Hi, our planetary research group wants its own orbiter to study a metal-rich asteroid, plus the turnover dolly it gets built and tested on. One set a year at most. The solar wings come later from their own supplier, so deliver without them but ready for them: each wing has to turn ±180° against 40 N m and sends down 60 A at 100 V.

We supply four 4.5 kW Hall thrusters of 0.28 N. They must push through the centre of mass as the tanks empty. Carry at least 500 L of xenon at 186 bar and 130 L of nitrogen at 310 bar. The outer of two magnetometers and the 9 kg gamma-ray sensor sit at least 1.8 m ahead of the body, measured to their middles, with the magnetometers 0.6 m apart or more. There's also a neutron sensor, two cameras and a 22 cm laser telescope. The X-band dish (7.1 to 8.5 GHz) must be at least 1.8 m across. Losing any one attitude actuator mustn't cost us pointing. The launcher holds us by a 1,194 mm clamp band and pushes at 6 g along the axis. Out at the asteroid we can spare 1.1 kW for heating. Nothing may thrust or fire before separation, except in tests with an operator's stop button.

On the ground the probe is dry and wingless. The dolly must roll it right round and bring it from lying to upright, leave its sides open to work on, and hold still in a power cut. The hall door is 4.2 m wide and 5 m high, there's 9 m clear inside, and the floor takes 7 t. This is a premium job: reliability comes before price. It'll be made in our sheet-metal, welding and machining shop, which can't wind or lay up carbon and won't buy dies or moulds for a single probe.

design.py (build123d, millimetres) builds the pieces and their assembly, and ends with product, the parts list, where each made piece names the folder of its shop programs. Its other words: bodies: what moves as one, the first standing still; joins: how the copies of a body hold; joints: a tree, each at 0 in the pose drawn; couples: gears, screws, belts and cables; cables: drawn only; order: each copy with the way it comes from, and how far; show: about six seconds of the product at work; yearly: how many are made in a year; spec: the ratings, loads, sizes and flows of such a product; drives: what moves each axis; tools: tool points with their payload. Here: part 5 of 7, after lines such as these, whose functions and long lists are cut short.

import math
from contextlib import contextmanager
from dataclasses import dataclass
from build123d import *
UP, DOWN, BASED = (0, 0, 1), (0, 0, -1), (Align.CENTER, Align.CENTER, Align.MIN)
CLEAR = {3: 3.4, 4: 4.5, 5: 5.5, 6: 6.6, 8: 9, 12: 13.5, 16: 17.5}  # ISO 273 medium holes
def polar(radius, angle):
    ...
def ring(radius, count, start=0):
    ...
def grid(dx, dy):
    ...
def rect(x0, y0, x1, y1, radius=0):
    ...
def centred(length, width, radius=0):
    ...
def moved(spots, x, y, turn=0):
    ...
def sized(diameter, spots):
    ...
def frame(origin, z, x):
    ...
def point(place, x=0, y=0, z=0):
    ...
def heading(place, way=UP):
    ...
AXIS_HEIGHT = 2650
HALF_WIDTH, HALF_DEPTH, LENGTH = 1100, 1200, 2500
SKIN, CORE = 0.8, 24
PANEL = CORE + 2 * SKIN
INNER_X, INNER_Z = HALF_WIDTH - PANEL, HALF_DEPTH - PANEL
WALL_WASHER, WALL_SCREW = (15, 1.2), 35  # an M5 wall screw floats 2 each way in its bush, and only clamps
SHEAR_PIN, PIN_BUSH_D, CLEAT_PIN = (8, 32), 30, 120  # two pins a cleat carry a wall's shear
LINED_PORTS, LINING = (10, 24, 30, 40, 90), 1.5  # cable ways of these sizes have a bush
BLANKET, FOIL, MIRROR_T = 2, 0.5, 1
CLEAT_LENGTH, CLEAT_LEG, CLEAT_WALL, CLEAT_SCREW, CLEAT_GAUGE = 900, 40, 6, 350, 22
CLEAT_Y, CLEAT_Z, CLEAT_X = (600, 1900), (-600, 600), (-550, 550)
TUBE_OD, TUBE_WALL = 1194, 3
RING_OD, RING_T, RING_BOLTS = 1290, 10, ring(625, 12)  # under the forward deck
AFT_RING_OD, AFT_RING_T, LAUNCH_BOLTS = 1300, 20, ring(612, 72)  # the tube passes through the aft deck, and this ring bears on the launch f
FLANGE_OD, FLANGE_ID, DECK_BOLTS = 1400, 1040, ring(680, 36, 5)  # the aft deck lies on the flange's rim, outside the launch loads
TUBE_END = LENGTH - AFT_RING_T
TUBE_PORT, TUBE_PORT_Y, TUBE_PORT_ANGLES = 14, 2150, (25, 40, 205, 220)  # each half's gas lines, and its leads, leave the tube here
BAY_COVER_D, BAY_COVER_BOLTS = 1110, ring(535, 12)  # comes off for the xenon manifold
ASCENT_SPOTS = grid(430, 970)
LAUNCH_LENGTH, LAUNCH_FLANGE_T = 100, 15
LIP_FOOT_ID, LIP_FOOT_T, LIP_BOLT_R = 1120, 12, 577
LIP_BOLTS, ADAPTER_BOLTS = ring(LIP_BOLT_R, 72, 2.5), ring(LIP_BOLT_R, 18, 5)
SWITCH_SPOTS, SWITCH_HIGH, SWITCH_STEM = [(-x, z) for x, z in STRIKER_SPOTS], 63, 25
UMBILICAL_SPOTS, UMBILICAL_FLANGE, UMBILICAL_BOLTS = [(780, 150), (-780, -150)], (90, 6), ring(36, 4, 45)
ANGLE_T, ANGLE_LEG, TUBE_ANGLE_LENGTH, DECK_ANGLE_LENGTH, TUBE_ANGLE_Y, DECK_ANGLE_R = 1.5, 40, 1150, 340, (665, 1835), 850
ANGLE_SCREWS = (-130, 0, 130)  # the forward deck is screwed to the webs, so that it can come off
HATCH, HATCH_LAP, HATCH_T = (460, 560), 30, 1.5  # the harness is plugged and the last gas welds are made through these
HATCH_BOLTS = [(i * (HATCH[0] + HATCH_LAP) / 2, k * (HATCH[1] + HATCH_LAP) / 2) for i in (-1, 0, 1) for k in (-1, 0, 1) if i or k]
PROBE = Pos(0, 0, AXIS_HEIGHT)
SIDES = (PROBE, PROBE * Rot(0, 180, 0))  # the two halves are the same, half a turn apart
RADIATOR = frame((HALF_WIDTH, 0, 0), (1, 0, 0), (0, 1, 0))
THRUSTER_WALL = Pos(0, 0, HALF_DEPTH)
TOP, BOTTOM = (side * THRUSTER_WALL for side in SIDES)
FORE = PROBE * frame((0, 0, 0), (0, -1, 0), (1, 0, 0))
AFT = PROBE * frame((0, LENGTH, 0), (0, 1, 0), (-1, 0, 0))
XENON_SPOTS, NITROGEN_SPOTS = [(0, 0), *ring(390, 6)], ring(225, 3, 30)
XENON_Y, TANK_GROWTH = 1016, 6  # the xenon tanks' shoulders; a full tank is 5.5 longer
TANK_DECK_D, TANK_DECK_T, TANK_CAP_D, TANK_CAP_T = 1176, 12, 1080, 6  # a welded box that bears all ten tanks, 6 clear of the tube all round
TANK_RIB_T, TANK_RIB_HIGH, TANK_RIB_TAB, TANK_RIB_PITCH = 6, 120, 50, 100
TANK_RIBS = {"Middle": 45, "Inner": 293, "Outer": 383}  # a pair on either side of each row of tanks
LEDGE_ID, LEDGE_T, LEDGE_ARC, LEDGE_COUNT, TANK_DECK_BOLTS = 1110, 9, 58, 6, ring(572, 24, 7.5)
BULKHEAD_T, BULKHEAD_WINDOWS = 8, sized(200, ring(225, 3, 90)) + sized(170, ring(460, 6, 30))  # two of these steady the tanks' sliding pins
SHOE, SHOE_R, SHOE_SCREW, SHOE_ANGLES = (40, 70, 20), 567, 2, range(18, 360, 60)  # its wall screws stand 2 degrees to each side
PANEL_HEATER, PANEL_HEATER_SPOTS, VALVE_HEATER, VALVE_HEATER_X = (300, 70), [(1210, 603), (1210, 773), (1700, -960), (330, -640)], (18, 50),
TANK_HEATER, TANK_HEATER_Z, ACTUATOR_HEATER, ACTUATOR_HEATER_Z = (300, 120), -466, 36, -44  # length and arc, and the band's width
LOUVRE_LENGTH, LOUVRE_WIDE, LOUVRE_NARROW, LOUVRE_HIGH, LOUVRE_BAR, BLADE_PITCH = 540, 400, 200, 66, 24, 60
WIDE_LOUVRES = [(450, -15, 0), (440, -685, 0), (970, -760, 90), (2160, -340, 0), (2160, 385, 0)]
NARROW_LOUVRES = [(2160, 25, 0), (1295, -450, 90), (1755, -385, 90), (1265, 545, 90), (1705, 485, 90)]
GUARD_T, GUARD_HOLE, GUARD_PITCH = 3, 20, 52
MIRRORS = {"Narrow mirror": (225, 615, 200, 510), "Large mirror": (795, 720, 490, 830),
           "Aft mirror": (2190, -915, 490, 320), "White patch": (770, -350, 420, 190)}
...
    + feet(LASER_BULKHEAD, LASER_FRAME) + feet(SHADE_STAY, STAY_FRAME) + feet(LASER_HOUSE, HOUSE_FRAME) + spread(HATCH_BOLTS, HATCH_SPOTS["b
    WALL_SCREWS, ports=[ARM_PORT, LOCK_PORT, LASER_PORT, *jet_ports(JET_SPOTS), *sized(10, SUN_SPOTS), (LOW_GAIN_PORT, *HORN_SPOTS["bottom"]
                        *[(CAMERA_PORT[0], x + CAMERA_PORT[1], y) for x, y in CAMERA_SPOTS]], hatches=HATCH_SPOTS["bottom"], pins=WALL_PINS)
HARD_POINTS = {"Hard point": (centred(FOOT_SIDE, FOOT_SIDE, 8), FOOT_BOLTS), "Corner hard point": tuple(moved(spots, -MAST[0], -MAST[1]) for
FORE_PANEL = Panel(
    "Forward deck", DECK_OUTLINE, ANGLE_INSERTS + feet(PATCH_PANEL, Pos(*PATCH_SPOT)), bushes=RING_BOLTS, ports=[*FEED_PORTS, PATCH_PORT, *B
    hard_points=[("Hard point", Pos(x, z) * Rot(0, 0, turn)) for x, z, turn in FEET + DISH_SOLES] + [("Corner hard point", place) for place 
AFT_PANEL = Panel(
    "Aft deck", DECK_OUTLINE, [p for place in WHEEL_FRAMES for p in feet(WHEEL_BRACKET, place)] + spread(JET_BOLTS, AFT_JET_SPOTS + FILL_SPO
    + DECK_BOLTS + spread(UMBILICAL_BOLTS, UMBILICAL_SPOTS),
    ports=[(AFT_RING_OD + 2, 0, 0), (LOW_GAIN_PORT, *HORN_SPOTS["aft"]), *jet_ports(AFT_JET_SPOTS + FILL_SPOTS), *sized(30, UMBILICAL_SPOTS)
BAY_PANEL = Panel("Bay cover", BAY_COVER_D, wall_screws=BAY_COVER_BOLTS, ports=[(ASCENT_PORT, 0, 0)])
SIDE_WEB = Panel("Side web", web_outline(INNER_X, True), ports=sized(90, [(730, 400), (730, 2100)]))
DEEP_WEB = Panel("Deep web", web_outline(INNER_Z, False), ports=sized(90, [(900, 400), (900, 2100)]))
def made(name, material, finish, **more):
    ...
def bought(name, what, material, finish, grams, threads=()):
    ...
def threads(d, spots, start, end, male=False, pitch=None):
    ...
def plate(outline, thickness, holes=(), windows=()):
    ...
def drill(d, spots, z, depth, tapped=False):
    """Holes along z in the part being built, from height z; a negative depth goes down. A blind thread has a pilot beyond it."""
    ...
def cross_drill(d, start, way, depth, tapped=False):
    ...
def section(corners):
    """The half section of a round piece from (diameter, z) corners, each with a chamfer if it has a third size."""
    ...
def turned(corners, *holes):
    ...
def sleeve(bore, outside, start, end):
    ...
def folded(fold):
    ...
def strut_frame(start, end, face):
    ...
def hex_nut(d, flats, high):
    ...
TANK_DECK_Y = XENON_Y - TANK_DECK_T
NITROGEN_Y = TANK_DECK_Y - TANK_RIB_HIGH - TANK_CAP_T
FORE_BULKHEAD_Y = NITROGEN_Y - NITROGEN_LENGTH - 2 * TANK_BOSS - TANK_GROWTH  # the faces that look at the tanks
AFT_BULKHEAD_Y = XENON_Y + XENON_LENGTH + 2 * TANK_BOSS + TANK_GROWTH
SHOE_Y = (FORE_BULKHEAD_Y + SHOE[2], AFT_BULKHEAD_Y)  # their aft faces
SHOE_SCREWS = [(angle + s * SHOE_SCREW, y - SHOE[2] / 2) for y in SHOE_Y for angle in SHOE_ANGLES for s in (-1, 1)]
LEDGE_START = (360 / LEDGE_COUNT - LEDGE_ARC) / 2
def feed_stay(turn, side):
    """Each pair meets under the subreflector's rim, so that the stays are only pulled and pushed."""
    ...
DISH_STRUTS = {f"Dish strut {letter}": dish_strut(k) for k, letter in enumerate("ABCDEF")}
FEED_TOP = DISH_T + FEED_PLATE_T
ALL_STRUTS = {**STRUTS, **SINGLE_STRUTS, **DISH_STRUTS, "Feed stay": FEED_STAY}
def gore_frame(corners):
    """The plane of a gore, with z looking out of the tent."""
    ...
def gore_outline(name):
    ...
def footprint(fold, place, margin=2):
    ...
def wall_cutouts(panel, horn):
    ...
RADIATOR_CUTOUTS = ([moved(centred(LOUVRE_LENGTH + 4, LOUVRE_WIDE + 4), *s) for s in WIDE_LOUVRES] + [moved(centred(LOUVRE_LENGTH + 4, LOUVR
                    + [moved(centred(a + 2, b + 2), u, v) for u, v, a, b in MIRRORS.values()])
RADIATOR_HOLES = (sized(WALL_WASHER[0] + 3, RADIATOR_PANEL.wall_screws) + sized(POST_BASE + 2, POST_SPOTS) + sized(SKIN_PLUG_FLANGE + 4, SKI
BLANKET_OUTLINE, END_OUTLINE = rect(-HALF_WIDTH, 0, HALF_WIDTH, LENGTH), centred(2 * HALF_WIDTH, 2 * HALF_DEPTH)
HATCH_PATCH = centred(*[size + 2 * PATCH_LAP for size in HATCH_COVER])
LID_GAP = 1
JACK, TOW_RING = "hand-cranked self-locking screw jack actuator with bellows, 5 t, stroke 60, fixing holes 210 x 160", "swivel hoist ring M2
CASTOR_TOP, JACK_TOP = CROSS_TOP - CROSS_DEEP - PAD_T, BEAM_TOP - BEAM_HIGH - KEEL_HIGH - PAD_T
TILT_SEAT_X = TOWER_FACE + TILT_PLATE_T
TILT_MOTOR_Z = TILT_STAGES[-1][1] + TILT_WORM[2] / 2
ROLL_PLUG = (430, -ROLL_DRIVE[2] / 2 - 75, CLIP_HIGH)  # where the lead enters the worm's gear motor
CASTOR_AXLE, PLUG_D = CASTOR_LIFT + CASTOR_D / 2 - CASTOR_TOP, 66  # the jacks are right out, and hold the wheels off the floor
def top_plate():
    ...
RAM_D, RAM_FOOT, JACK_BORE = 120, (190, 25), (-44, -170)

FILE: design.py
@bought("Jack", JACK, "steel", BLACK, 11000)
def make_jack():
    folds, (roof, mouth) = [(d, -50 - 12 * k) for k, d in enumerate([170, 200] * 5)], JACK_BORE
    half = section([(0, -TOP_PLATE_T), (150, -TOP_PLATE_T), (150, -40), *folds, (RAM_D + 20, mouth), (RAM_D + 0.2, mouth), (RAM_D + 0.2, roof), (0, roof)])
    top = top_plate()
    with BuildPart() as jack:
        revolve(half, Axis.Z)
        extrude(top, amount=TOP_PLATE_T, dir=UP)
        with Locations((0, 0, -32)):
            Box(19, 220, 19)  # the square for the crank
    return jack.part


@bought("Jack ram", JACK, "steel", "#d8d8dc paint", 7000)
def make_jack_ram():
    (foot, high), top = RAM_FOOT, JACK_BORE[0] - JACK_STROKE
    half = section([(0, top), (RAM_D, top), (RAM_D, high - JACK_TOP), (foot, high - JACK_TOP, 6), (foot, -JACK_TOP), (0, -JACK_TOP)])
    with BuildPart() as ram:
        revolve(half, Axis.Z)
        with Locations(*[Plane((x, y, 10 - JACK_TOP), z_dir=(x, y, 0)) for x, y in ring(foot / 2, 8)]):
            Cylinder(6, 12)  # the heads of the screws that hold its sole
    return ram.part


@made("Console", "steel DC01", WHITE)
def make_console():
    return folded(CONSOLE)


@made("Console end", "steel DC01", WHITE)
def make_console_end():
    return plate([(0, 0), (CONSOLE_WIDE + 2, 0), (CONSOLE_WIDE + 2, CONSOLE_HIGH - 2, 3), (0, CONSOLE_LOW, 3)], CONSOLE_T)


@made("Console back", "steel DC01", WHITE)
def make_console_back():
    return plate(rect(0, -CONSOLE_LENGTH / 2, CONSOLE_HIGH, CONSOLE_LENGTH / 2), CONSOLE_T, [*CONSOLE_PORTS, (CLEAR[6], *CONSOLE_EARTH), *sized(CLEAR[5], moved(STARTER_BOLTS, *STARTER_SPOT))])


@made("Console sole", "steel DC01", WHITE)
def make_console_sole():
    return plate(centred(CONSOLE_WIDE + 6, CONSOLE_LENGTH + 70, 6), CONSOLE_SOLE, sized(CLEAR[6], CONSOLE_BOLTS), [centred(CONSOLE_WIDE - 10, CONSOLE_LENGTH - 10, 4)])


BUTTON_STEM, BUTTON_THREAD = [(0, -30), (19, -30), (19, -14), (22, -14), (22, 0)], threads(22, [(0, 0)], 0, -14, True, 1.5)


def button(head):
    return turned([*BUTTON_STEM, (30, 0), (30, 8), (20, 8), (20, 14), (head, 14), (head, 14 + head / 4, 3), (0, 14 + head / 4)])


@bought("Joystick", "four-way joystick 22 mm with bellows, spring return", "plastic", "black plastic", 180, BUTTON_THREAD)
def make_joystick():
    bellows = [(96 - 7 * k - 12 * (k % 2), 7 * k) for k in range(8)]
    return turned([*BUTTON_STEM, *bellows, (14, 56), (14, 110), (42, 110, 12), (42, 152, 12), (0, 152)])


@bought("Button nut", "ring nut M22 x 1.5", "plastic", "black plastic", 4, threads(22, [(0, 0)], 0, 8, pitch=1.5))
def make_button_nut():
    return sleeve(22, 30, 0, 8)


@bought("Motor starter", "twin solid-state reversing starter 400 V 1.5 and 0.75 kW with fuses, overload relays, main contactor, limit switch inputs, a torque input that bars only the tilt's way down, and 24 V control supply", "plastic", "grey plastic", 1100, threads(5, STARTER_BOLTS, 0, 10))
def make_motor_starter():
    with BuildPart() as starter:
        Box(*STARTER, align=BASED)
        drill(5, STARTER_BOLTS, 0, 10)
    return starter.part


@bought("Cable gland", "cable gland M16 x 1.5 with strain relief, for cables of 5 to 10", "polyamide", "grey plastic", 8, threads(16, [(0, 0)], 0, -8, True, 1.5))
def make_cable_gland():
    return turned([(10.2, -8), (16, -8, 0.5), (16, 0), (22, 0), (22, 5), (17, 5), (17, 9), (21, 9), (21, 22, 3), (10.2, 22)])


@bought("Gland nut", "lock nut M16 x 1.5", "polyamide", "grey plastic", 2, threads(16, [(0, 0)], 0, 5, pitch=1.5))
def make_gland_nut():
    return hex_nut(16, 22, 5)


@bought("Earth lug", "toothed ring terminal M6 for 2.5 mm2", "tinned copper", "nickel", 2)
def make_earth_lug():
    return plate([(-6, -6, 5), (6, -6), (9, -3), (LUG_TAIL, -3), (LUG_TAIL, 3), (9, 3), (6, 6), (-6, 6, 5)], LUG_T, [(6.4, 0, 0)])


@bought("Cable clip", "self-adhesive cable clip 38 x 38 for cables of 9", "polyamide", "white plastic", 5)
def make_cable_clip():
    with BuildPart() as clip:
        Box(38, 38, 3, align=BASED)
        Box(10, 14, CLIP_HIGH + 7, align=BASED)
        cross_drill(9.2, (-5, 0, CLIP_HIGH), X_WAY, 10)
    return clip.part


@bought("Mains plug", "IEC 60309 plug, 400 V 16 A, five poles", "plastic", "red plastic", 200)
def make_mains_plug():
    return turned([(0, 0), (30, 0, 3), (PLUG_D, 50), (PLUG_D, 100), (56, 100), (56, 138), (50, 138), (50, 104), (0, 104)])


@bought("Emergency stop", "emergency stop button 22 mm, latching, two break contacts", "plastic", "red plastic", 70, BUTTON_THREAD)
def make_emergency_stop():
    return button(60)


@bought("Push button", "industrial push button 22 mm", "plastic", "#1d7a52 plastic", 40, BUTTON_THREAD)
def make_push_button():
    return button(28)


# ---- Putting it together. Each put() places copies, gives them to a body, and is one step of the order of assembly.
PLACES, BODIES, JOINS, JOINTS, COUPLES, DRIVES, ORDER, SCREWS = {}, {"dolly": []}, [], [], [], [], [], {}
open_steps, open_bodies = [ORDER], ["dolly"]


def listed(vector):
    return [round(v, 6) for v in vector]


@contextmanager
def group(name):
    """What is put inside is built aside, and goes in later with fit()."""
    open_steps.append([])
    yield
    ORDER.append({"group": name, "steps": open_steps.pop()})


@contextmanager
def on(body):
    open_bodies.append(body)
    yield
    open_bodies.pop()


def step(copies, place, way, travel=400):
    """way is where the copies come from, seen from place, or a list of moves from there outward."""
    route = {"path": [listed(heading(place, move)) for move in way]} if isinstance(way, list) else {"from": listed(heading(place, way).normalized()), "travel": travel}
    open_steps[-1].append({"put": list(copies), **route})


def fit(name, place, way=UP, travel=400):
    step([f"@{name}"], place, way, travel)


def copy_of(name, place, body=None):
    PLACES.setdefault(name, []).append(place)
    BODIES.setdefault(body or open_bodies[-1], []).append(f"{name}-{len(PLACES[name])}")
    return f"{name}-{len(PLACES[name])}"


def join(kind, copies, others):
    JOINS.extend([a, b, kind] for a in copies for b in others)


def put(name, *places, way=UP, travel=400, **joins):
    copies = [copy_of(name, place) for place in places]
    step(copies, places[0], way, travel)
    for kind, others in joins.items():
        join(kind, copies, others)
    return copies


def pour(name, place, host):
    copies = [copy_of(name, place)]
    open_steps[-1].append({"put": copies, "in_place": "poured"})
    join("glue", copies, host)


def unit(place, *parts, way=UP, travel=400):
    """The parts of one bought unit, each a name or (name, body)."""
    copies = [copy_of(part, place) if isinstance(part, str) else copy_of(part[0], place, part[1]) for part in parts]
    step(copies, place, way, travel)
    return copies


def at(place, spots, z=0):
    return [place * Pos(s[0], s[1], z) * Rot(0, 0, s[2] if len(s) > 2 else 0) for s in spots]


FLIP = Rot(180, 0, 0)


def screws(d, length, place, spots, z, turn=Location(), way=UP):
    """Every screw goes in with thread locker."""
    SCREWS[f"Screw M{d}x{length}"] = {"bought": f"ISO4762 M{d}x{length}"}
    return put(f"Screw M{d}x{length}", *[p * turn for p in at(place, spots, z)], way=way, travel=length + 20)


def wall_screws(wall, spots):
    put("Wall screw", *at(wall, spots, WALL_WASHER[1]), travel=WALL_SCREW + 20)


def nearest(name, place):
    return f"{name}-{min((math.dist(other.position, place.position), k) for k, other in enumerate(PLACES[name], 1))[1]}"


def fasten_wall(wall, screw_spots, pin_spots):
    """The screws draw the wall down on its cleats; then each bush and its cleat are reamed in line, and pinned."""
    wall_screws(wall, screw_spots)
    places = at(wall, pin_spots)
    for pin, place in zip(put("Shear pin", *places, travel=SHEAR_PIN[1] + 20), places):
        join("press", [pin], [nearest("Pin bush", place), nearest("Cleat", place)])


def set_screw(d, length, place):
    SCREWS[f"Set screw M{d}x{length}"] = {"bought": f"ISO4026 M{d}x{length}"}
    return put(f"Set screw M{d}x{length}", place, travel=length + 20)


def hinge(name, fixed, place, limits=None, axis=UP, **more):
    JOINTS.append({"name": name, "type": "hinge", "on": fixed, "moves": name, "at": listed(place.position), "axis": listed(heading(place, axis)),
                   **({"range": limits} if limits else {}), **more})


def drive(joint, by, rated, peak, speed, **more):
    DRIVES.append({"joint": joint, "by": by, "rated": rated, "peak": peak, "speed": speed, **more})


def sandwich(panel, place):
    inner = put(f"{panel.name} skin", place * Pos(0, 0, -PANEL))
    middle = place * Pos(0, 0, SKIN - PANEL)
    filling = put(f"{panel.name} core", middle, glue=inner)
    for name, spots in (("Insert", panel.inserts), ("Bush", [*panel.wall_screws, *panel.bushes]), ("Pin bush", panel.pins)):
        if spots:
            put(name, *at(middle, spots), glue=filling)  # potted in the core
    pipes = [put(name, middle * Pos(u, v), glue=inner)[0] for name, u, v in panel.pipes]
    blocks = [copy for name in HARD_POINTS if panel.hard_points for copy in put(name, *[middle * spot for kind, spot in panel.hard_points if kind == name], glue=inner)]
    outer = put(f"{panel.name} outer skin" if pipes else f"{panel.name} skin", place * Pos(0, 0, -SKIN), glue=filling + pipes + blocks)
    for size in sorted({port[0] for port in panel.ports} & {*LINED_PORTS}):
        put(f"Port bush {size}", *at(place, [port[1:] for port in panel.ports if port[0] == size], -PANEL), glue=filling)
    return inner, outer


def cleat(side, origin, seat, inward, host):
    put("Cleat", side * frame(origin, seat, Vector(inward).cross(Vector(seat))), glue=host)


def covers(outline, spot):
    edges = zip(outline, [*outline[1:], outline[0]])
    return sum((a[1] > spot[1]) != (b[1] > spot[1]) and spot[0] < a[0] + (spot[1] - a[1]) * (b[0] - a[0]) / (b[1] - a[1]) for a, b in edges) % 2


def tabs(place, outline, host, insets=(TAB_INSET,), clear=(), pitch=TAB_PITCH, way=UP):
    """Rows of tape tabs along a blanket's edges, lying along the seam, with one in three across it."""
    spots = []
    for inset in insets:
        for a, b in zip(outline, [*outline[1:], outline[0]]):
            long, angle = math.dist(a[:2], b[:2]), math.degrees(math.atan2(b[1] - a[1], b[0] - a[0]))
            count = int(long // pitch)
            for k, across in [(k, s * inset) for k in range(count) for s in (1, -1)]:
                spot = (*moved([((k + 0.5) * long / count, across)], *a[:2], angle)[0], angle + 90 * (k % 3 == 1))
                rim = moved([(0, 0), *grid(TAB[0] / 2 + 8, TAB[1] / 2 + 8)], *spot)
                if all(covers(outline, p) and not any(covers(c, p) for c in clear) for p in rim) and all(math.dist(spot[:2], s[:2]) > pitch / 2 for s in spots):
                    spots.append(spot)
    return put("Tape tab", *at(place, spots), way=way, glue=host) if spots else []


def squares(holes):
    return [moved(centred(d + 30, d + 30), x, y) for d, x, y in holes]


def actuator(name, place, limits, speed, sensor="Angle sensor", axis=UP, **more):
    """Stepper, strain wave gear and angle sensor in one housing, screwed into its bracket from the front."""
    fixed, rotor, back = open_bodies[-1], f"{name} rotor", place * Pos(0, 0, CAP_END) * FLIP
    with group(f"{name} gear"):
        _, output, wave = unit(place, "Reducer housing", ("Reducer output", name), ("Reducer input", rotor))
        with on(rotor):
            hub = put("Rotor hub", place, way=DOWN)
            screws(3, 8, place, INPUT_BOLTS, INPUT_Z - HUB_WEB, FLIP)
            magnets = put("Stepper rotor", place * Pos(0, 0, STATOR_Z), way=DOWN, glue=hub)
    with group(f"{name} output"), on(name):
        liner = put("Cable liner", place, way=DOWN)
        put("Output plate", place, glue=liner)
        for end in (Pos(0, 0, OUTPUT_FACE + 4), Pos(0, 0, CAP_END - SENSOR_T) * FLIP):
            put("Liner bush", place * end, glue=liner)
    with group(f"{name} actuator"):
        housing = put("Actuator housing", place)
        coils = put("Stepper stator", place * Pos(0, 0, STATOR_Z), glue=housing)
        put("Actuator heater", place * Pos(0, 0, ACTUATOR_HEATER_Z), way=DOWN, glue=housing)
        put("Socket", place * frame((HOUSING_OD / 2, 0, SOCKET_Z), X_WAY, UP))
        fit(f"{name} gear", place)
        screws(4, 16, place, REDUCER_BOLTS, REDUCER_FLANGE)
        *_, inner = unit(place * Pos(0, 0, TAIL_Z), "Tail bearing outer ring", "Tail bearing balls", ("Tail bearing inner ring", rotor), way=DOWN)
        join("glue", [inner], hub)  # a press fit would take up the thin bearing's play
        put("Wave spring", place * Pos(0, 0, TAIL_Z - WAVE_SPRING[2]), way=DOWN)
        put("Actuator cap", place, way=DOWN)
        screws(3, 20, place, CAP_BOLTS, CAP_END, FLIP)
        fit(f"{name} output", place)
        join("glue", unit(back, f"{sensor} case", (f"{sensor} rotor", name))[1:], liner)
        screws(3, 8, back, SENSOR_BOLTS, 3)
    fit(f"{name} actuator", place)
    screws(5, 16, place, MOUNT_BOLTS, 0)
    hinge(name, fixed, place, limits, axis, **more)
    hinge(rotor, fixed, place, axis=axis)
    COUPLES.append({"follows": rotor, "drive": name, "ratio": -RATIO, "between": [wave, output], "unit": True})
    # Rated as the gear; the peak is 1.1 N m x 160 x 60 %. In flight, detent torque holds it without power; on the ground the test rig's offloader does
    drive(name, coils + magnets, 87, 105, speed)


def output_screws(place, thickness=ARM_T):
    screws(4, thickness + 12, place, OUTPUT_BOLTS, OUTPUT_FACE + thickness)


def first_seat(wall):
    return wall * ARM_FRAME * frame((FIRST_SEAT, 0, 0), X_WAY, DOWN)


def second_seat(wall):
    return wall * ARM_FRAME * frame((0, SECOND_SEAT, 0), Y_WAY, (polar(1, YAW_SOCKET_TURN)[0], 0, polar(1, YAW_SOCKET_TURN)[1]))


def pin_puller(name, seat, way=UP):
    puller = unit(seat, "Pin puller", ("Lock pin", name), way=way, travel=120)
    screws(4, 10, seat, PULLER_BOLTS, 5, way=[(0, 0, PULLER_LENGTH + 15)])
    hinge(name, "probe", seat, [0, LOCK_STROKE], type="slide")
    drive(name, puller, 220, 220, 120)

def thruster_arm(name, wall):
    origin, pulled = wall * ARM_FRAME, {f"{name} lock {k}": LOCK_STROKE for k in (1, 2)}
    with group(f"{name} elbow"), on(f"{name} pitch"):
        elbow = put("Arm elbow", origin * frame((ELBOW_X, -EAR, 0), X_WAY, Y_WAY))
        for z, way in ((ELBOW_HALF - GUSSET_T, UP), (-ELBOW_HALF, DOWN)):
            put("Elbow gusset", origin * frame((ELBOW_X + ARM_T, ELBOW_Y - ARM_T, z), UP, (0, -1, 0)), way=way, weld=elbow)
    with group(f"{name} shelf"), on(f"{name} yaw"):
        shelf = put("Thruster shelf", origin * SHELF_FRAME)
        put("Lock lug", origin * frame((LOCK_X - ARM_T / 2, 0, 0), X_WAY, Y_WAY), way=(0, -1, 0), weld=shelf)
        put("Thruster arm", origin * frame((0, ARM_SIDE, 0), (0, -1, 0), X_WAY), way=Y_WAY)
        for leg, spots in enumerate(SPAR_BOLTS):
            screws(6, 20, origin * SHELF_FRAME * SHELF.frame(leg), spots, 0, FLIP)
    with group(name):
        base = put("Arm base", wall * BASE_FRAME)
        gussets = [put("Base gusset", wall * BASE_FRAME * frame((BASE_FOOT - ARM_T, y, ARM_T), Y_WAY, (-1, 0, 0)), way=way, weld=base)[0] for y, way in ((BASE_HALF - GUSSET_T, UP), (-BASE_HALF, DOWN))]
        actuator(f"{name} pitch", first_seat(wall), FIRST_RANGE, 3, after=pulled)
        fit(f"{name} elbow", origin, X_WAY)
        with on(f"{name} pitch"):
            output_screws(first_seat(wall))
            actuator(f"{name} yaw", second_seat(wall), SECOND_RANGE, 3, axis=DOWN, after={**pulled, f"{name} pitch": FIRST_RANGE[1]})
        fit(f"{name} shelf", origin, [(0, 10, 0), (400, 0, 0)])
        with on(f"{name} yaw"):
            output_screws(second_seat(wall), SPAR_T)
            for place in at(origin, CONTROLLER_SPOTS, ARM_FLOOR):
                valve = put("Flow controller", place * FLIP)
                screws(4, 10, place * FLIP, CONTROLLER_BOLTS, 4)
                put("Valve heater", place * FLIP * Pos(VALVE_HEATER_X, 0, CONTROLLER[2]), glue=valve)
            for seat in THRUSTER_SEATS:
                place = origin * seat * Rot(0, 0, 180)
                put("Stand-off", *at(place, THRUSTER_BOLTS, -THRUSTER_LIFT))
                put("Heat shield", origin * seat * Pos(0, 0, -SHIELD_T))
                unit(place, "Thruster body", "Thruster channel", "Thruster anode", "Thruster coil")
                screws(5, 35, place, THRUSTER_BOLTS, 6)
                put("Thruster guard", place * Pos(0, 0, THRUSTER_HIGH) * Rot(0, 180, 0), way=DOWN)
                screws(5, 10, place, THRUSTER_GUARD_BOLTS, THRUSTER_HIGH + COVER_T)
    for place in STAND_FRAMES:
        put("Lock stand", wall * place)
        screws(5, 16, wall * place, LOCK_BOLTS, LOCK_T)
    fit(name, wall)
    screws(5, 20, wall * BASE_FRAME, BASE_BOLTS, ARM_T)
    put("Arm hood", origin * frame((FIRST_SEAT - MOUNT_T, -BASE_HALF, BASE_TOP - HOOD.legs[0].length), (0, -1, 0), UP), way=X_WAY, glue=gussets)
    for lock, seat in zip(pulled, PULLER_SEATS):  # the pins hold both axes on the ground and through the launch
        pin_puller(lock, wall * seat)


def wheel_seat(bracket):
    return bracket * WHEEL_BRACKET.frame(1) * Pos(WHEEL_SLOPE / 2, 0, WHEEL_BRACKET.thickness) * Rot(0, 0, 30)


def reaction_wheel(name, bracket):
    place, web = wheel_seat(bracket), SPIN_FLANGE_Z + 8
    put("Wheel bracket", bracket)
    screws(5, 16, bracket, feet(WHEEL_BRACKET, Location()), WHEEL_BRACKET.thickness)
    with group(f"{name} rotor"), on(name):
        shaft = put("Wheel shaft", place)
        put("Flywheel", place * Pos(0, 0, web), press=shaft)
        screws(4, 12, place, FLYWHEEL_BOLTS, web + FLYWHEEL_WEB)
        set_screw(5, 6, place * Pos(*TRIM_HOLES[0], web + FLYWHEEL_WEB))
        set_screw(5, 6, place * Pos(*TRIM_HOLES[4], web + FLYWHEEL_WEB - FLYWHEEL_HIGH) * FLIP)
    with group(f"{name} plug"):  # the socket is screwed home before its leads are soldered on
        put("Wheel plug", place)
        put("Socket", place * Pos(*WHEEL_SOCKET, -CUP_DEEP - CUP_T) * FLIP)
    with group(name):
        base = put("Wheel base", place)
        coils = put("Wheel stator", place * Pos(0, 0, SPIN_STATOR_Z), way=DOWN, glue=base)
        outer, inner = unit(place * Pos(0, 0, SPIN_BEARING_Z), "Wheel bearing outer ring", ("Wheel bearing inner ring", name))
        join("glue", [outer], base)
        put("Bearing retainer", place * Pos(0, 0, WHEEL_BOSS_H))
        screws(3, 8, place, RETAINER_BOLTS, WHEEL_BOSS_H + RETAINER_T)
        fit(f"{name} rotor", place)
        join("press", [inner], shaft)
        with on(name):
            tail_z = SPIN_STATOR_Z - SPIN_OVERHANG - SPIN_WASHER[1]
            put("Wheel spacer", place, way=DOWN)
            magnets = put("Wheel rotor", place * Pos(0, 0, SPIN_STATOR_Z), way=DOWN, glue=shaft)
            put("Wheel washer", place * Pos(0, 0, tail_z), way=DOWN)
            screws(5, 12, place, [(0, 0)], tail_z, FLIP)
        put("Wire guard", place * Pos(0, 0, WHEEL_RECESS[1] - WIRE_GUARD_T), way=DOWN)
        fit(f"{name} plug", place, DOWN)
        screws(3, 10, place, CUP_BOLTS, -CUP_T, FLIP)
    fit(name, place)
    cover = put("Wheel cover", place * Pos(0, 0, WHEEL_BASE_T + WHEEL_COVER_H) * FLIP, way=DOWN)
    screws(5, 16, place, WHEEL_BOLTS, WHEEL_BASE_T + COVER_T)
    put("Wheel vent", place * Pos(0, 0, WHEEL_BASE_T + WHEEL_COVER_H + COVER_T), glue=cover)
    hinge(name, "probe", place)
    drive(name, coils + magnets, 0.2, 0.3, 36000)


def camera(name, place):
    top = CAMERA_BASE_T + CAMERA_BOX[2]
    with group(name):
        put("Camera base", place)
        motor = unit(place, "Filter motor", ("Filter motor shaft", name), way=DOWN)
        put("Detector", place, way=DOWN)
        screws(3, 10, place, FILTER_MOTOR_BOLTS + DETECTOR_BOLTS, CAMERA_BASE_T)
        with on(name):
            wheel = put("Filter wheel", place * Pos(0, 0, FILTER_Z))
            set_screw(3, 6, place * frame((8, 0, FILTER_Z + 9), X_WAY, UP))
            put("Filter", *at(place, ring(FILTER_R, 8), FILTER_Z), glue=wheel)
    fit(name, place)
    put("Filter housing", place * Pos(0, 0, CAMERA_BASE_T))
    screws(5, 45, place, CAMERA_BOLTS, top)
    lens = put("Telescope", place * Pos(FILTER_R, 0, top))
    put("Camera baffle", place * Pos(FILTER_R, 0, top + TELESCOPE_LENGTH), glue=lens)
    hinge(name, "probe", place)
    drive(name, motor, 0.2, 0.3, 60)


MOUTH = BOTTOM * SHADE * Pos(0, 0, SHADE_LENGTH)
LASER_BACK = BOTTOM * LASER_FRAME * LASER_BULKHEAD.frame(1) * Pos(LASER_AXIS, 0, LASER_T)
LID_MOTOR_SEAT = MOUTH * frame((LID_BRACKET_X + LID_BRACKET.thickness, HINGE_Y, HINGE_Z), (-1, 0, 0), UP)
LATCH_SEAT = MOUTH * LATCH_FRAME * LATCH_BRACKET.frame(1) * Pos(CATCH_Z, 0, LATCH_BRACKET.thickness)


def laser_terminal():
    shade = BOTTOM * SHADE
    with group("laser lid"), on("laser lid"):
        put("Lid arm", MOUTH * frame((LID_ARM_T / 2, HINGE_Y, HINGE_Z), (-1, 0, 0), (0, -1, 0)))
        put("Laser lid", MOUTH * Pos(0, 0, LID_GAP), way=DOWN)
        put("Lid catch", MOUTH * frame((0, CATCH_Y + CATCH[1] / 2, LID_GAP + LID_T), (0, -1, 0), X_WAY), way=Y_WAY)
        screws(4, 8, MOUTH, LID_BOLTS + moved(CATCH_BOLTS, 0, CATCH_Y), LID_GAP, FLIP)
    with group("laser bulkhead"):
        put("Laser bulkhead", BOTTOM * LASER_FRAME)
        put("Isolation strut", *at(LASER_BACK, ISOLATOR_SPOTS))
        screws(8, 16, LASER_BACK, ISOLATOR_SPOTS, -LASER_T, FLIP)
    with group("laser terminal"):
        tube = put("Sunshade", shade)
        put("Sunshade flange", shade, way=DOWN, glue=tube)
        put("Sunshade stay", BOTTOM * STAY_FRAME, way=tuple(heading(STAY_FRAME.inverse() * SHADE)), glue=tube)
        collar = put("Collar ring", MOUTH * Pos(0, 0, -COLLAR_LENGTH), glue=tube)
        band = put("Collar band", MOUTH * Pos(0, 0, COLLAR_T - COLLAR_LENGTH), glue=collar)
        put("Mouth ring", MOUTH * Pos(0, 0, -COLLAR_T), glue=tube + band)
        fit("laser bulkhead", shade, DOWN)
        screws(5, 16, shade, SHADE_BOLTS, -LASER_T, FLIP)
        put("Lid motor bracket", MOUTH * LID_BRACKET_FRAME)
        screws(5, 8, MOUTH, feet(LID_BRACKET, LID_BRACKET_FRAME), LID_BRACKET.thickness)
        motor = unit(LID_MOTOR_SEAT, "Lid motor", ("Lid motor shaft", "laser lid"), way=DOWN)
        screws(3, 8, LID_MOTOR_SEAT, LID_MOTOR_BOLTS, LID_BRACKET.thickness)
        fit("laser lid", MOUTH, [(-20, 0, 0), (0, 0, 200)])
        with on("laser lid"):
            set_screw(4, 10, MOUTH * Pos(0, HINGE_Y, HINGE_Z + LID_SHAFT / 2 - 0.5 + 10))
        put("Latch bracket", MOUTH * LATCH_FRAME)
        screws(5, 8, MOUTH * LATCH_FRAME, LATCH_BOLTS, LATCH_BRACKET.thickness)
        pin_puller("lid lock", LATCH_SEAT)
    fit("laser terminal", BOTTOM)
    screws(5, 16, BOTTOM, feet(LASER_BULKHEAD, LASER_FRAME) + feet(SHADE_STAY, STAY_FRAME), LASER_T, way=[(0, 0, 25), (0, 40, 0)])
    put("Laser transceiver", LASER_BACK * Pos(0, 0, ISOLATOR_LENGTH), way=[(0, 0, 55), (500, 0, 0)])
    screws(8, 20, LASER_BACK, ISOLATOR_SPOTS, ISOLATOR_LENGTH + 10)
    house = put("Laser house", BOTTOM * HOUSE_FRAME)
    screws(5, 12, BOTTOM, feet(LASER_HOUSE, HOUSE_FRAME), HOUSE_T)
    put("Laser house end", BOTTOM * frame((LASER_SPOT[0], HOUSE_FRAME.position.Y + HOUSE_LENGTH / 2 + BLANKET, 0), (0, -1, 0), X_WAY), way=Y_WAY, glue=house)
    hinge("laser lid", "probe", LID_MOTOR_SEAT, [0, LID_OPEN], after={"lid lock": LOCK_STROKE})
    drive("laser lid", motor, 3, 5, 5)


def valves(name, wall, spots):
    put("Jet block", *at(wall, spots))
    screws(5, 16, wall, spread(JET_BOLTS, spots), JET_FLANGE[1])
    put(name, *at(wall, spots, JET_BLOCK[2]))


def low_gain_antenna(wall, horn):
    with group(f"{horn} antenna"):
        antenna_horn = put("Low-gain antenna", wall * Pos(*HORN_SPOTS[horn]))
        put("Waveguide launcher", wall * Pos(*HORN_SPOTS[horn]), way=DOWN, glue=antenna_horn)
    fit(f"{horn} antenna", wall)
    screws(5, 16, wall, moved(LOW_GAIN_BOLTS, *HORN_SPOTS[horn]), 5)


def inside(wall, u, v):
    return wall * Pos(u, v, -PANEL) * FLIP


def battery_side(wall):
    u, v, _, width, height = BOXES["Battery"]
    return inside(wall, u, v) * frame((0, width / 2, height / 2), Y_WAY, X_WAY)


def radiator_wall(wing, wall, steppers):
    inner, outer = sandwich(RADIATOR_PANEL, wall)
    put("Panel heater", *[inside(wall, *spot) for spot in PANEL_HEATER_SPOTS], glue=inner)
    put("Skin socket", *at(wall, SKIN_PLUG_SPOTS), glue=outer)
    for k, place in enumerate(at(wall, POST_SPOTS), 1):
        with group(f"{wing} post {k}"):
            post = put("Tie-down post", place)
            put("Release nut", place, way=DOWN, glue=post)
        fit(f"{wing} post {k}", place)
    screws(5, 20, wall, spread(POST_BOLTS, POST_SPOTS), POST_FOOT)
    for name, (u, v, *_) in BOXES.items():
        put(name, inside(wall, u, v))
        screws(5, 16, inside(wall, u, v), box_bolts(name), BOX_FOOT)
    put("Panel heater", battery_side(wall), glue=[nearest("Battery", wall)])
    box, boards = inside(wall, *DRIVE_BOX_SPOT), [(x, 0) for x in BOARD_X[:steppers]]
    case = put("Drive box", box)
    put("Slot grommet", *[box * frame((x, s * DRIVE_BOX[1] / 2, DRIVE_BOX[2] - DRIVE_SLOT[1] / 2), (0, -s, 0), (s, 0, 0)) for s in (1, -1) for x in BOARD_X], way=Y_WAY, travel=30, glue=case)
    put("Stepper board", *at(box, boards, DRIVE_BOX_WALL + DRIVE_BOSS_H))
    screws(3, 8, box, spread(BOARD_HOLES, boards), DRIVE_BOX_WALL + DRIVE_BOSS_H + BOARD_T)
    put("Drive box lid", box * Pos(0, 0, DRIVE_BOX[2]))
    screws(5, 50, box, DRIVE_BOX_BOLTS, DRIVE_BOX[2] + DRIVE_LID_T)
    return outer


def wing_seat(wall):
    return wall * Pos(*WING_SPOT, WING_PLATE_T + MOUNT_T)


def dress_radiator(wall, outer):
    for mirror_name, (u, v, *_) in MIRRORS.items():
        put(mirror_name, wall * Pos(u, v), glue=outer)
    blanket = put("Radiator blanket", wall, glue=outer)
    put("Foil strip", *at(wall, WALL_FOIL, BLANKET), glue=blanket)
    taken = RADIATOR_CUTOUTS + squares(RADIATOR_HOLES + sized(10, HOIST_BOLTS)) + [moved(centred(*FOIL_STRIP), *spot) for spot in WALL_FOIL]
    tabs(wall * Pos(0, 0, BLANKET), RADIATOR_PANEL.outline, blanket, (80, 260), taken, 400)
    for kind, width, spots in (("Wide", LOUVRE_WIDE, WIDE_LOUVRES), ("Narrow", LOUVRE_NARROW, NARROW_LOUVRES)):
        for place in at(wall, spots):
            unit(place, f"{kind} louvre frame", f"{kind} louvre blades")
        put(f"{kind} guard", *at(wall, spots, LOUVRE_HIGH))
        screws(5, 80, wall, spread(louvre_bolts(width), spots), LOUVRE_HIGH + GUARD_T)


def wing_drive(name, wall):
    put("Wing drive plate", wall * Pos(*WING_SPOT))
    screws(5, 20, wall, moved(WING_BOLTS, *WING_SPOT), WING_PLATE_T)
    actuator(name, wing_seat(wall), [-180, 180], 1, "Slip ring")
    with on(name):
        put("Wing fork", wing_seat(wall) * Pos(0, 0, OUTPUT_FACE))
        output_screws(wing_seat(wall))
        put("Power socket", *at(wing_seat(wall), FORK_SOCKETS, OUTPUT_FACE + FORK_T))


def mirrored(p, side):
    return (side * p[0], *p[1:])


def node(name, y, thickness, side, way, struts):
    """A plate of the truss whose aft face lies at y."""
    place = FORE * Pos(0, 0, -y) if side > 0 else FORE * Pos(0, 0, thickness - y) * Rot(0, 180, 0)
    copies = [copy_of(name, place)]
    step(copies, PROBE, way)
    join("weld", copies, struts)
    return copies


def member(name, side, way, hosts):
    start, end, face = (mirrored(p, side) for p in ALL_STRUTS[name][2:5])
    return put(name, PROBE * strut_frame(start, end, face), way=way, weld=hosts)


def saddle_frame(y):
    return FORE * Pos(*MAST, -y - NODE_T / 2)


def trusses():
    centre, fore, aft, apexes = node("Centre node", MID_Y, NODE_T, 1, Y_WAY, []), (0, -1, 0), Y_WAY, []
    for side, mast in ((1, "magnetometer"), (-1, "gamma")):
        mid = node("Mast node", MID_Y, NODE_T, side, (side, 0, 0), member("Top tie", side, UP, centre))
        flank = node("Side node", MID_Y, NODE_T, side, (side, 0, 0), member("Slant tie", side, UP, centre))
        member("Side tie", side, X_WAY, mid + flank)
        upper = member(f"Upper {mast} mast", 1, DOWN, mid)
        if side > 0:
            put("Sensor saddle", saddle_frame(MAGNETOMETER_Y[0]), weld=upper)
        upper += member("Upper apex strut", side, DOWN, centre) + member("Lower apex strut", side, DOWN, centre) + member("Side apex strut", side, DOWN, flank)
        apexes.append(node("Apex node", APEX_Y, NODE_T, side, fore, upper))
        lower = member(f"Lower {mast} mast", 1, UP, mid) + member("Cross strut", side, UP, centre) + member("Corner brace", side, UP, flank)
        node("Corner foot", 0, FOOT_T, side, aft, lower)
    for spot, (name, side, host) in zip(FEET, (("Side strut", 1, "Side node-1"), ("Side strut", -1, "Side node-2"), ("Far strut", 1, "Side node-2"), ("Inner strut", 1, centre[0]), ("Inner strut", -1, centre[0]))):
        leg = member(name, side, UP, [host])
        put("Strut foot", *at(FORE, [spot]), way=DOWN, weld=leg)
    tip = member("Tip mast", 1, DOWN, apexes[0])
    put("Sensor saddle", saddle_frame(MAGNETOMETER_Y[1]), weld=tip)
    put("Mast cap", FORE * Pos(*MAST, -MAG_TIP_Y), weld=tip)
    for side, apex in zip((1, -1), apexes):
        put("Apex bush", FORE * Pos(side * APEX_PORT[1], APEX_PORT[2], -APEX_Y), travel=30, glue=apex)
    return put("Gamma bracket", GAMMA, weld=apexes[1])


GAMMA = FORE * Pos(GAMMA_SPOT[0], (APEX_Z + TENT_Z) / 2, -APEX_FACE)
GAMMA_SEAT = PROBE * Pos(*GAMMA_SPOT, (APEX_Z + TENT_Z + GAMMA_BOX[1]) / 2)
MAGNETOMETER_SEATS = [PROBE * Pos(MAST[0], y, MAST[1] + SADDLE_TOP) for y in MAGNETOMETER_Y]
NEUTRON_SEAT = PROBE * Pos(-MAST[0], MID_Y - NODE_T / 2, TENT_Z)


def instruments(bracket):
    put("Magnetometer", *MAGNETOMETER_SEATS)
    put("Neutron spectrometer", NEUTRON_SEAT)
    for place in (*MAGNETOMETER_SEATS, NEUTRON_SEAT):
        screws(5, 16, place, SENSOR_FEET, 6)
    put("Gamma bush", GAMMA_SEAT * Pos(0, 0, -GAMMA_WALL), glue=bracket)
    put("Gamma spectrometer", GAMMA_SEAT)
    screws(5, 12, GAMMA_SEAT, GAMMA_BOLTS, GAMMA_FOOT)
    fin = GAMMA_SEAT * frame((GAMMA_D / 2 + 2, 0, 70), X_WAY, Y_WAY)
    put("Gamma radiator", fin)
    screws(5, 12, fin, GAMMA_RADIATOR_BOLTS, 3)
    put("Gamma nose", GAMMA * Pos(0, 0, GAMMA_LENGTH) * Rot(-GAMMA_NOSE, 0, 0), glue=bracket)
    flank, gilt = GAMMA * frame((GAMMA_BOX[0] / 2, 0, 0), X_WAY, UP), (GAMMA_LENGTH / 2 - 10, -70)
    put("Foil strip", flank * Pos(gilt), glue=bracket)
    for place, clear in ((flank, [moved(centred(*FOIL_STRIP), *gilt)]), (GAMMA * frame((0, -GAMMA_BOX[1] / 2, 0), (0, -1, 0), UP), [])):
        tabs(place, rect(0, -90, GAMMA_LENGTH - 60, 90), bracket, (35,), clear, 200)


def tent():
    """Gores that share a seam are sewn; the roof and the flanks are taped to the node plates."""
    hung = []
    for name, corners in GORES.items():
        for side in {"Near": (1,), "Far": (-1,)}.get(name.split()[0], (1, -1)):
            plane = gore_frame(corners)
            place = PROBE * frame(mirrored(tuple(plane.position), side), Vector(mirrored(tuple(heading(plane)), side)) * side, mirrored(tuple(heading(plane, X_WAY)), side))
            seam, out = {mirrored(p, side) for p in corners}, (0, 0, side)
            nodes = [f"{kind} node-{1 + (side < 0)}" for kind in ("Apex", "Mast")] * (name.split()[0] in ("Near", "Far"))
            cloth = put(name, place * Pos(0, 0, -BLANKET / 2), way=out, glue=nodes, sew=[other for other, edge in hung if len(edge & seam) > 1])
            hung.append((cloth[0], seam))
            face = place * Pos(0, 0, BLANKET / 2 if side > 0 else -BLANKET / 2 - FOIL)
            gilt = [(*tuple(point(plane.inverse(), *middle))[:2], turn) for middle, turn in GORE_FOIL.get(name, ()) if side > 0]
            if "roof" not in name:
                tabs(face, gore_outline(name), cloth, (TAB_INSET, 240), [moved(centred(*FOIL_STRIP), *spot) for spot in gilt], way=out)
            if gilt:
                put("Foil strip", *at(face, gilt), glue=cloth)


POLARISER_SEAT = DISH * Pos(0, 0, -HUB_BACK)


def antenna():
    with group("dish stand"):
        hub = put("Dish hub", POLARISER_SEAT)
        for k, spot in enumerate(DISH_SOLES):
            legs = [copy for name in list(DISH_STRUTS)[2 * k:2 * k + 2] for copy in put(name, strut_frame(*DISH_STRUTS[name][2:5]), way=DOWN, weld=hub)]
            put("Dish foot", *at(FORE, [spot]), way=DOWN, weld=legs)
        put("Polariser", POLARISER_SEAT, way=DOWN)
        screws(5, 12, POLARISER_SEAT, POLARISER_BOLTS, -POLARISER_FLANGE[1], FLIP)
    fit("dish stand", FORE)
    for spot in spread(FOOT_BOLTS, DISH_SOLES):
        screws(6, 25, FORE, [spot], FOOT_T)
    with group("feed"):
        base = put("Feed plate", DISH * Pos(0, 0, DISH_T))
        put("Feed horn", DISH * Pos(0, 0, FEED_TOP), weld=base)
        stays = [put("Feed stay", DISH * strut_frame(*feed_stay(turn, side)), weld=base)[0] for turn in (0, 120, 240) for side in (1, -1)]
        put("Subreflector", DISH * Pos(0, 0, SUBREFLECTOR_Z), weld=stays)

def dish():
    with group("reflector"):
        back = put("Dish back", DISH * Pos(0, 0, -CORE))
        filling = put("Dish core", DISH * Pos(0, 0, -GLUE_LINE), glue=back)
        put("Bush", *at(DISH, DISH_BOLTS, -CORE), glue=filling)
        bowl = put("Dish", DISH * Pos(0, 0, DISH_T), glue=filling)
        put("Dish pilot", DISH, glue=filling)
    fit("reflector", DISH)
    fit("feed", DISH)
    screws(5, 40, DISH, DISH_BOLTS, FEED_TOP)
    tent()
    rim, slope = DISH * Pos(0, 0, DISH_DEEP), RADOME_HIGH / RADOME_R
    with group("dish cover"):
        cover = put("Dish cover", rim)
        for name, count, radius in (("Seam tape", SEAMS, SEAM_TAPE_R), ("Rim tab", RIM_TABS, RIM_TAB_R)):
            on_cone = Pos(radius, 0, RADOME_HIGH - radius * slope) * Rot(0, math.degrees(math.atan(slope)), 0) * Pos(0, 0, RADOME_T)
            put(name, *[rim * Rot(0, 0, 90 + 360 * k / count) * on_cone for k in range(count)], glue=cover)
    fit("dish cover", DISH)
    join("glue", cover, bowl)


def station(y):
    """Across the probe's axis at y, looking forward."""
    return FORE * Pos(0, 0, -y)


STEPPERS = (5, 4)  # boards in each drive box
AFT_INSIDE, TRACKER_MOUNT = inside(AFT, 0, 0), TOP * Pos(*TRACKER_SPOT)
TRACKER_SEATS = [TRACKER_MOUNT * TRACKER_BRACKET.frame(leg) * Pos(TRACKER_SLOPE / 2 + shift, 0, TRACKER_BRACKET.thickness) for leg, shift in ((1, 6), (2, -6))]
PATCH_FACE = FORE * Pos(*PATCH_SPOT) * PATCH_PANEL.frame(2) * Pos(0, 0, PATCH_PANEL.thickness)


def deck(panel, place, y, seat):
    inner, outer = sandwich(panel, place)
    for side in SIDES:
        for z in CLEAT_Z:
            cleat(side, (INNER_X, y, z), seat, (-1, 0, 0), inner)
        for x in CLEAT_X:
            cleat(side, (x, y, INNER_Z), seat, DOWN, inner)
    return inner, outer


XENON_SEATS = at(station(XENON_Y), XENON_SPOTS)
TANK_HEATER_SEATS = [seat * Pos(0, 0, TANK_HEATER_Z) * Rot(0, 0, math.degrees(math.atan2(y, x)) + 90) for seat, (x, y) in zip(XENON_SEATS, XENON_SPOTS)]  # each thermostat in a gap between tanks


def tanks(tube):
    """The deck comes in from the front with the nitrogen tanks on it, the xenon tanks one by one from behind.
    Nuts and manifolds are reached by the handholes and the bay cover. The xenon tanks come out with the launch flange unscrewed, the others with the forward deck."""
    with group("tank deck"):
        base = put("Tank deck", station(XENON_Y))
        ribs = [put(f"{kind} tank rib", station(TANK_DECK_Y) * frame((0, s * offset + TANK_RIB_T / 2, 0), (0, -1, 0), X_WAY), way=Y_WAY, weld=base)[0] for kind, offset in TANK_RIBS.items() for s in (1, -1)]
        put("Tank deck cap", station(NITROGEN_Y + TANK_CAP_T), weld=ribs)
        put("Nitrogen tank", *[place * FLIP for place in at(station(NITROGEN_Y), NITROGEN_SPOTS)], way=DOWN)
        put("Tank nut", *[place * FLIP for place in at(station(NITROGEN_Y + TANK_CAP_T), NITROGEN_SPOTS)])
    put("Tank ledge", *[station(XENON_Y + LEDGE_T) * Rot(0, 0, LEDGE_START + 360 * k / LEDGE_COUNT) for k in range(LEDGE_COUNT)], travel=1100, weld=tube)
    fit("tank deck", FORE, travel=1100)
    screws(8, 25, station(TANK_DECK_Y), TANK_DECK_BOLTS, 0)
    for k, (seat, heater_seat) in enumerate(zip(XENON_SEATS, TANK_HEATER_SEATS), 1):
        with group(f"xenon tank {k}"):
            put("Tank heater", heater_seat, way=X_WAY, glue=put("Xenon tank", seat))
        fit(f"xenon tank {k}", seat, DOWN, 1600)
    put("Tank nut", *at(station(TANK_DECK_Y), XENON_SPOTS), travel=1100)
    for y, way in zip(SHOE_Y, (UP, DOWN)):
        put("Tank shoe", *[station(y) * Rot(0, 0, angle) for angle in SHOE_ANGLES], way=way, travel=600)
    for angle, y in SHOE_SCREWS:
        screws(8, 16, station(y) * frame((*polar(TUBE_OD / 2, angle), 0), (*polar(1, angle), 0), UP), [(0, 0)], 0)
    for face, place, way, turn in ((FORE_BULKHEAD_Y - BULKHEAD_T, station(FORE_BULKHEAD_Y), UP, Location()), (AFT_BULKHEAD_Y + BULKHEAD_T, station(AFT_BULKHEAD_Y + BULKHEAD_T), DOWN, FLIP)):
        put("Tank bulkhead", place, way=way, travel=600)
        screws(8, 25, station(face), [polar(SHOE_R, angle) for angle in SHOE_ANGLES], 0, turn)


def web_angles(middle, turn, tube, aft_deck):
    """Angles bonded along one skin of a web; they are bonded to the tube and the aft deck, and screwed to the forward deck."""
    lean = math.radians(WEB_LEAN)
    corner = (TUBE_OD - PANEL * math.sin(lean)) / 2 / math.cos(lean)
    angles = put("Tube angle", *[middle * Pos(0, y, 0) * turn * frame((corner + ANGLE_LEG, 0, PANEL / 2), UP, (-1, 0, 0)) for y in TUBE_ANGLE_Y], way=(-1, 0, 1), travel=100, glue=tube)
    fore, aft = (middle * Pos(DECK_ANGLE_R, y - way * ANGLE_LEG, 0) * turn * frame((0, 0, PANEL / 2), UP, heading(turn, (0, way, 0))) for y, way in ((PANEL, -1), (LENGTH - PANEL, 1)))
    angles += put("Bolted deck angle", fore, way=(-1, 0, 1), travel=150)
    screws(5, 16, fore * BOLTED_ANGLE.frame(1), [(CLEAT_GAUGE, v) for v in ANGLE_SCREWS], ANGLE_T)
    return angles + put("Deck angle", aft, way=(-1, 0, 1), travel=150, glue=aft_deck)


LIP_FOOT = AFT * Pos(0, 0, LAUNCH_FLANGE_T + LIP_FOOT_T)


def launch_ring():
    """The launch loads go from tube to ring, flange and lip, metal on metal."""
    screws(8, 35, AFT, LAUNCH_BOLTS, LAUNCH_FLANGE_T)
    put("Launch lip", AFT * Pos(0, 0, LAUNCH_FLANGE_T))
    screws(8, 25, LIP_FOOT, LIP_BOLTS, 0)
    for place in at(LIP_FOOT, SWITCH_SPOTS):
        unit(place, "Separation switch", "Separation plunger")
    put("Umbilical socket", *at(AFT, UMBILICAL_SPOTS))
    screws(5, 16, AFT, spread(UMBILICAL_BOLTS, UMBILICAL_SPOTS), UMBILICAL_FLANGE[1])


def bay_cover():
    """Goes on last, after the proof and leak tests."""
    place = AFT * Pos(0, 0, LAUNCH_FLANGE_T + PANEL)
    with group("bay cover"):
        _, outer = sandwich(BAY_PANEL, place)
        put("Bay blanket", place, glue=outer)
        put("Ascent vent", place, glue=outer)
    fit("bay cover", AFT)
    wall_screws(place, BAY_COVER_BOLTS)


def probe():
    with group("aft deck"):
        aft_inner, aft_outer = deck(AFT_PANEL, AFT, LENGTH - PANEL, (0, -1, 0))
        for k, place in enumerate(WHEEL_FRAMES):
            reaction_wheel(f"wheel {k + 1}", AFT_INSIDE * place)
        put("Launch flange", AFT)
        screws(5, 30, AFT, DECK_BOLTS, LAUNCH_FLANGE_T)
    with group("forward deck"):
        _, fore_outer = deck(FORE_PANEL, FORE, PANEL, Y_WAY)
    with group("trusses"):
        bracket = trusses()
    with group("probe"):
        tube = put("Central tube", station(TUBE_END))
        put("Aft tube ring", station(LENGTH), way=DOWN, weld=tube)
        put("Tube ring", station(PANEL + RING_T), weld=tube)
        tanks(tube)
        for angle in TUBE_PORT_ANGLES:
            put("Tube bush", station(TUBE_PORT_Y) * frame((*polar(TUBE_OD / 2 - 2 * TUBE_WALL, angle), 0), (*polar(1, angle), 0), UP), glue=tube)
        fit("aft deck", AFT)
        launch_ring()
        fit("forward deck", FORE)
        screws(8, 35, FORE, RING_BOLTS, 0)
        for k, side in enumerate(SIDES):
            for web, place, edge, seat, inward in ((SIDE_WEB, Pos(0, 0, PANEL / 2), (INNER_X, -PANEL / 2), DOWN, (-1, 0, 0)),
                                                   (DEEP_WEB, frame((-PANEL / 2, 0, 0), (-1, 0, 0), UP), (PANEL / 2, INNER_Z), X_WAY, DOWN)):
                with group(f"{web.name} {k + 1}"):
                    inner, outer = sandwich(web, side * place)
                    for y in CLEAT_Y:
                        cleat(side, (edge[0], y, edge[1]), seat, inward, inner)
                middle = side * place * Pos(0, 0, -PANEL / 2)
                join("glue", web_angles(middle, Location(), tube, aft_inner), outer)
                fit(f"{web.name} {k + 1}", side * place, X_WAY)  # laid against the first row of angles
                join("glue", web_angles(middle, FLIP, tube, aft_inner), inner)
        valves("Cold gas jet", AFT, AFT_JET_SPOTS)
        valves("Fill valve", AFT, FILL_SPOTS)
        low_gain_antenna(AFT, "aft")
        radiators, fixings = [], (RADIATOR_PANEL.wall_screws, RADIATOR_PANEL.pins)
        field, rim = ([[spot for spot in spots if (abs(spot[1]) > INNER_Z - CLEAT_LEG) == outermost] for spots in fixings] for outermost in (False, True))
        for side, name, steppers in zip(SIDES, ("near wing", "far wing"), STEPPERS):  # plumbed and cabled through the open top and bottom
            with group(f"{name} wall"):
                radiators.append(radiator_wall(name, side * RADIATOR, steppers))
            fit(f"{name} wall", side * RADIATOR)
            fasten_wall(side * RADIATOR, *field)
            wing_drive(name, side * RADIATOR)
        for side, panel, name in zip(SIDES, (BOOM_PANEL, LASER_PANEL), ("top", "bottom")):
            wall = side * THRUSTER_WALL
            with group(panel.name):
                inner, outer = sandwich(panel, wall)
                for s, y in [(s, y) for s in (1, -1) for y in CLEAT_Y]:
                    cleat(side, (s * INNER_X, y, INNER_Z), DOWN, (-s, 0, 0), inner)
                blanket, (holes, windows) = put(f"{panel.name} blanket", wall, glue=outer), wall_cutouts(panel, name)
                tabs(wall * Pos(0, 0, BLANKET), BLANKET_OUTLINE, blanket, (70,), [*squares(holes), *windows, footprint(LASER_HOUSE, HOUSE_FRAME), footprint(SHADE_STAY, STAY_FRAME)], 450)
                valves("Cold gas jet", wall, JET_SPOTS)  # their lines are welded on here, on the bench
            fit(panel.name, wall)
            fasten_wall(wall, panel.wall_screws, panel.pins)
            low_gain_antenna(wall, name)
            put("Sun sensor", *at(wall, SUN_SPOTS))
            screws(5, 16, wall, spread(SUN_BOLTS, SUN_SPOTS), 5)
            thruster_arm(f"{name} arm", wall)
        for side, outer in zip(SIDES, radiators):
            fasten_wall(side * RADIATOR, *rim)
            dress_radiator(side * RADIATOR, outer)
        put("Tracker bracket", TRACKER_MOUNT)
        screws(5, 16, TRACKER_MOUNT, feet(TRACKER_BRACKET, Location()), TRACKER_BRACKET.thickness)
        for seat in TRACKER_SEATS:
            put("Star tracker", seat)
            screws(5, 10, seat, TRACKER_BOLTS, 5)
        for k, place in enumerate(at(BOTTOM, CAMERA_SPOTS)):
            camera(f"filter wheel {k + 1}", place)
        laser_terminal()
        put("Aft blanket", AFT, glue=aft_outer)
        put("Ascent vent", *at(AFT, ASCENT_SPOTS), glue=aft_outer)
        blanket, face = put("Forward blanket", FORE, glue=fore_outer), FORE * Pos(0, 0, BLANKET)
        put("Foil patch", face * Pos(*DECK_FOIL[0]), glue=blanket)
        put("Foil strip", face * Pos(*DECK_FOIL[1]) * Rot(0, 0, 90), glue=blanket)
        taken = [rect(-HALF_WIDTH, 240, HALF_WIDTH, HALF_DEPTH), rect(460, -980, HALF_WIDTH, -260), rect(-HALF_WIDTH, -1030, -900, 240), rect(900, 20, HALF_WIDTH, 180), centred(1340, 1340)]
        tabs(face, END_OUTLINE, blanket, (60, 200), taken + squares(FEED_PORTS), 300)
        arming = [PATCH_SOCKETS[k] for k in ARMING_SOCKETS]
        with group("test panel"):
            put("Test panel", FORE * Pos(*PATCH_SPOT))
            put("Arming socket", *at(PATCH_FACE, arming + PLUG_REST))
            put("Socket", *at(PATCH_FACE, [spot for spot in PATCH_SOCKETS if spot not in arming]))
            put("Socket nut", *[place * FLIP for place in at(PATCH_FACE, PATCH_SOCKETS + PLUG_REST, -PATCH_PANEL.thickness)])
        fit("test panel", FORE)
        screws(5, 12, FORE, feet(PATCH_PANEL, Pos(*PATCH_SPOT)), PATCH_PANEL.thickness)
        put("Test plug", *at(PATCH_FACE, arming), travel=40)
        put("Arming plug", *at(PATCH_FACE, PLUG_REST), travel=40)
        antenna()
        fit("trusses", FORE)
        for spot in both_sides(CORNER_FOOT_BOLTS) + spread(FOOT_BOLTS, FEET):
            screws(6, 25, FORE, [spot], FOOT_T)
        dish()
        instruments(bracket)
        for wall, panel in ((TOP, BOOM_PANEL), (BOTTOM, LASER_PANEL)):
            put("Hatch cover", *at(wall, panel.hatches))
            screws(5, 12, wall, spread(HATCH_BOLTS, panel.hatches), HATCH_T)
            for place in at(wall, panel.hatches, BLANKET):
                patch = put("Hatch blanket", place, glue=[f"{panel.name} blanket-1"])
                tabs(place * Pos(0, 0, BLANKET), HATCH_PATCH, patch, (40,), squares(sized(10, HATCH_BOLTS)))
        bay_cover()


CRADLE = frame((0, CRADLE_Y + CRADLE_T, AXIS_HEIGHT), (0, -1, 0), X_WAY)
SLEW_SEAT = CRADLE * Pos(0, 0, CRADLE_T + CHOCK_T)
NEAR_AXLE, FAR_AXLE = (frame((0, TILT_Y, TILT_Z), (s, 0, 0), (0, s, 0)) for s in (1, -1))  # z runs out along the tilt axis
TILT_SEAT = FAR_AXLE * Pos(0, 0, TILT_SEAT_X)
CAM_MOUNT, CAM_SEAT = frame((CAM_X + CAM_FOOT, TOWER_Y, TILT_Z), (0, -1, 0), (-1, 0, 0)), frame((CAM_X + CAM_BRACKET.thickness, TILT_Y, TILT_Z), (-1, 0, 0), UP)
CAM_LEAD_Y, CAM_LEAD_Z = TOWER_Y + 50, BEAM_TOP - 35
CONSOLE_FRAME = frame((BEAM_X + CONSOLE_WIDE / 2, CONSOLE_Y + CONSOLE_LENGTH / 2, BEAM_TOP + CONSOLE_SOLE), X_WAY, UP)
BUTTON_SEATS = at(CONSOLE_FRAME * CONSOLE.frame(1), CONSOLE_BUTTONS, CONSOLE_T)
CONSOLE_BACK = CONSOLE_FRAME * frame((CONSOLE_HIGH, 0, -CONSOLE_WIDE), DOWN, (-1, 0, 0))
STARTER_SEAT = CONSOLE_BACK * Pos(STARTER_SPOT) * FLIP
CONSOLE_MIDDLE = Pos(BEAM_X, CONSOLE_Y + CONSOLE_LENGTH / 2, BEAM_TOP)
EARTH_LUGS = [CONSOLE_BACK * Pos(CONSOLE_EARTH) * FLIP, CONSOLE_MIDDLE * Pos(FRAME_EARTH) * Rot(0, 0, 180)]
MOTOR_LEAD_X, MOTOR_LEAD_Z, MOTOR_LEAD_Y, TILT_LEAD_Z = 1200, BEAM_TOP - 70, TOWER_Y + 100, BEAM_TOP - 200
MOTOR_PLUG, TILT_PLUG = point(SLEW_SEAT, *ROLL_PLUG), point(TILT_SEAT, -70, -TILT_WORM[1] / 2 - TILT_MOTOR[1], TILT_MOTOR_Z)
PLUG = frame((BEAM_X + 420, 900, PLUG_D / 2), Y_WAY, X_WAY)


def beam_cover_seat(side):
    return frame((side * CROSS_HALF, *BEAM_COVER_SPOT), (-side, 0, 0), Y_WAY)


def limit_switch():
    """Two cams stop the tilt at the ends of its range; two more, half a degree beyond, drop the main contactor."""
    with group("limit switch"):
        put("Cam switch bracket", CAM_MOUNT)
        unit(CAM_SEAT, "Cam switch", ("Cam switch shaft", "cradle"), way=DOWN)
        screws(5, 10, CAM_SEAT, CAM_BOLTS, CAM_BRACKET.thickness)
    fit("limit switch", NEAR_AXLE)
    screws(6, 10, CAM_MOUNT, CAM_FEET, CAM_BRACKET.thickness)
    with on("cradle"):
        set_screw(5, 10, NEAR_AXLE * frame((0, CAM_SHAFT / 2 - 0.5 + 10, CAM_X - CAM_GAP - CAM_SET_Z), Y_WAY, X_WAY))
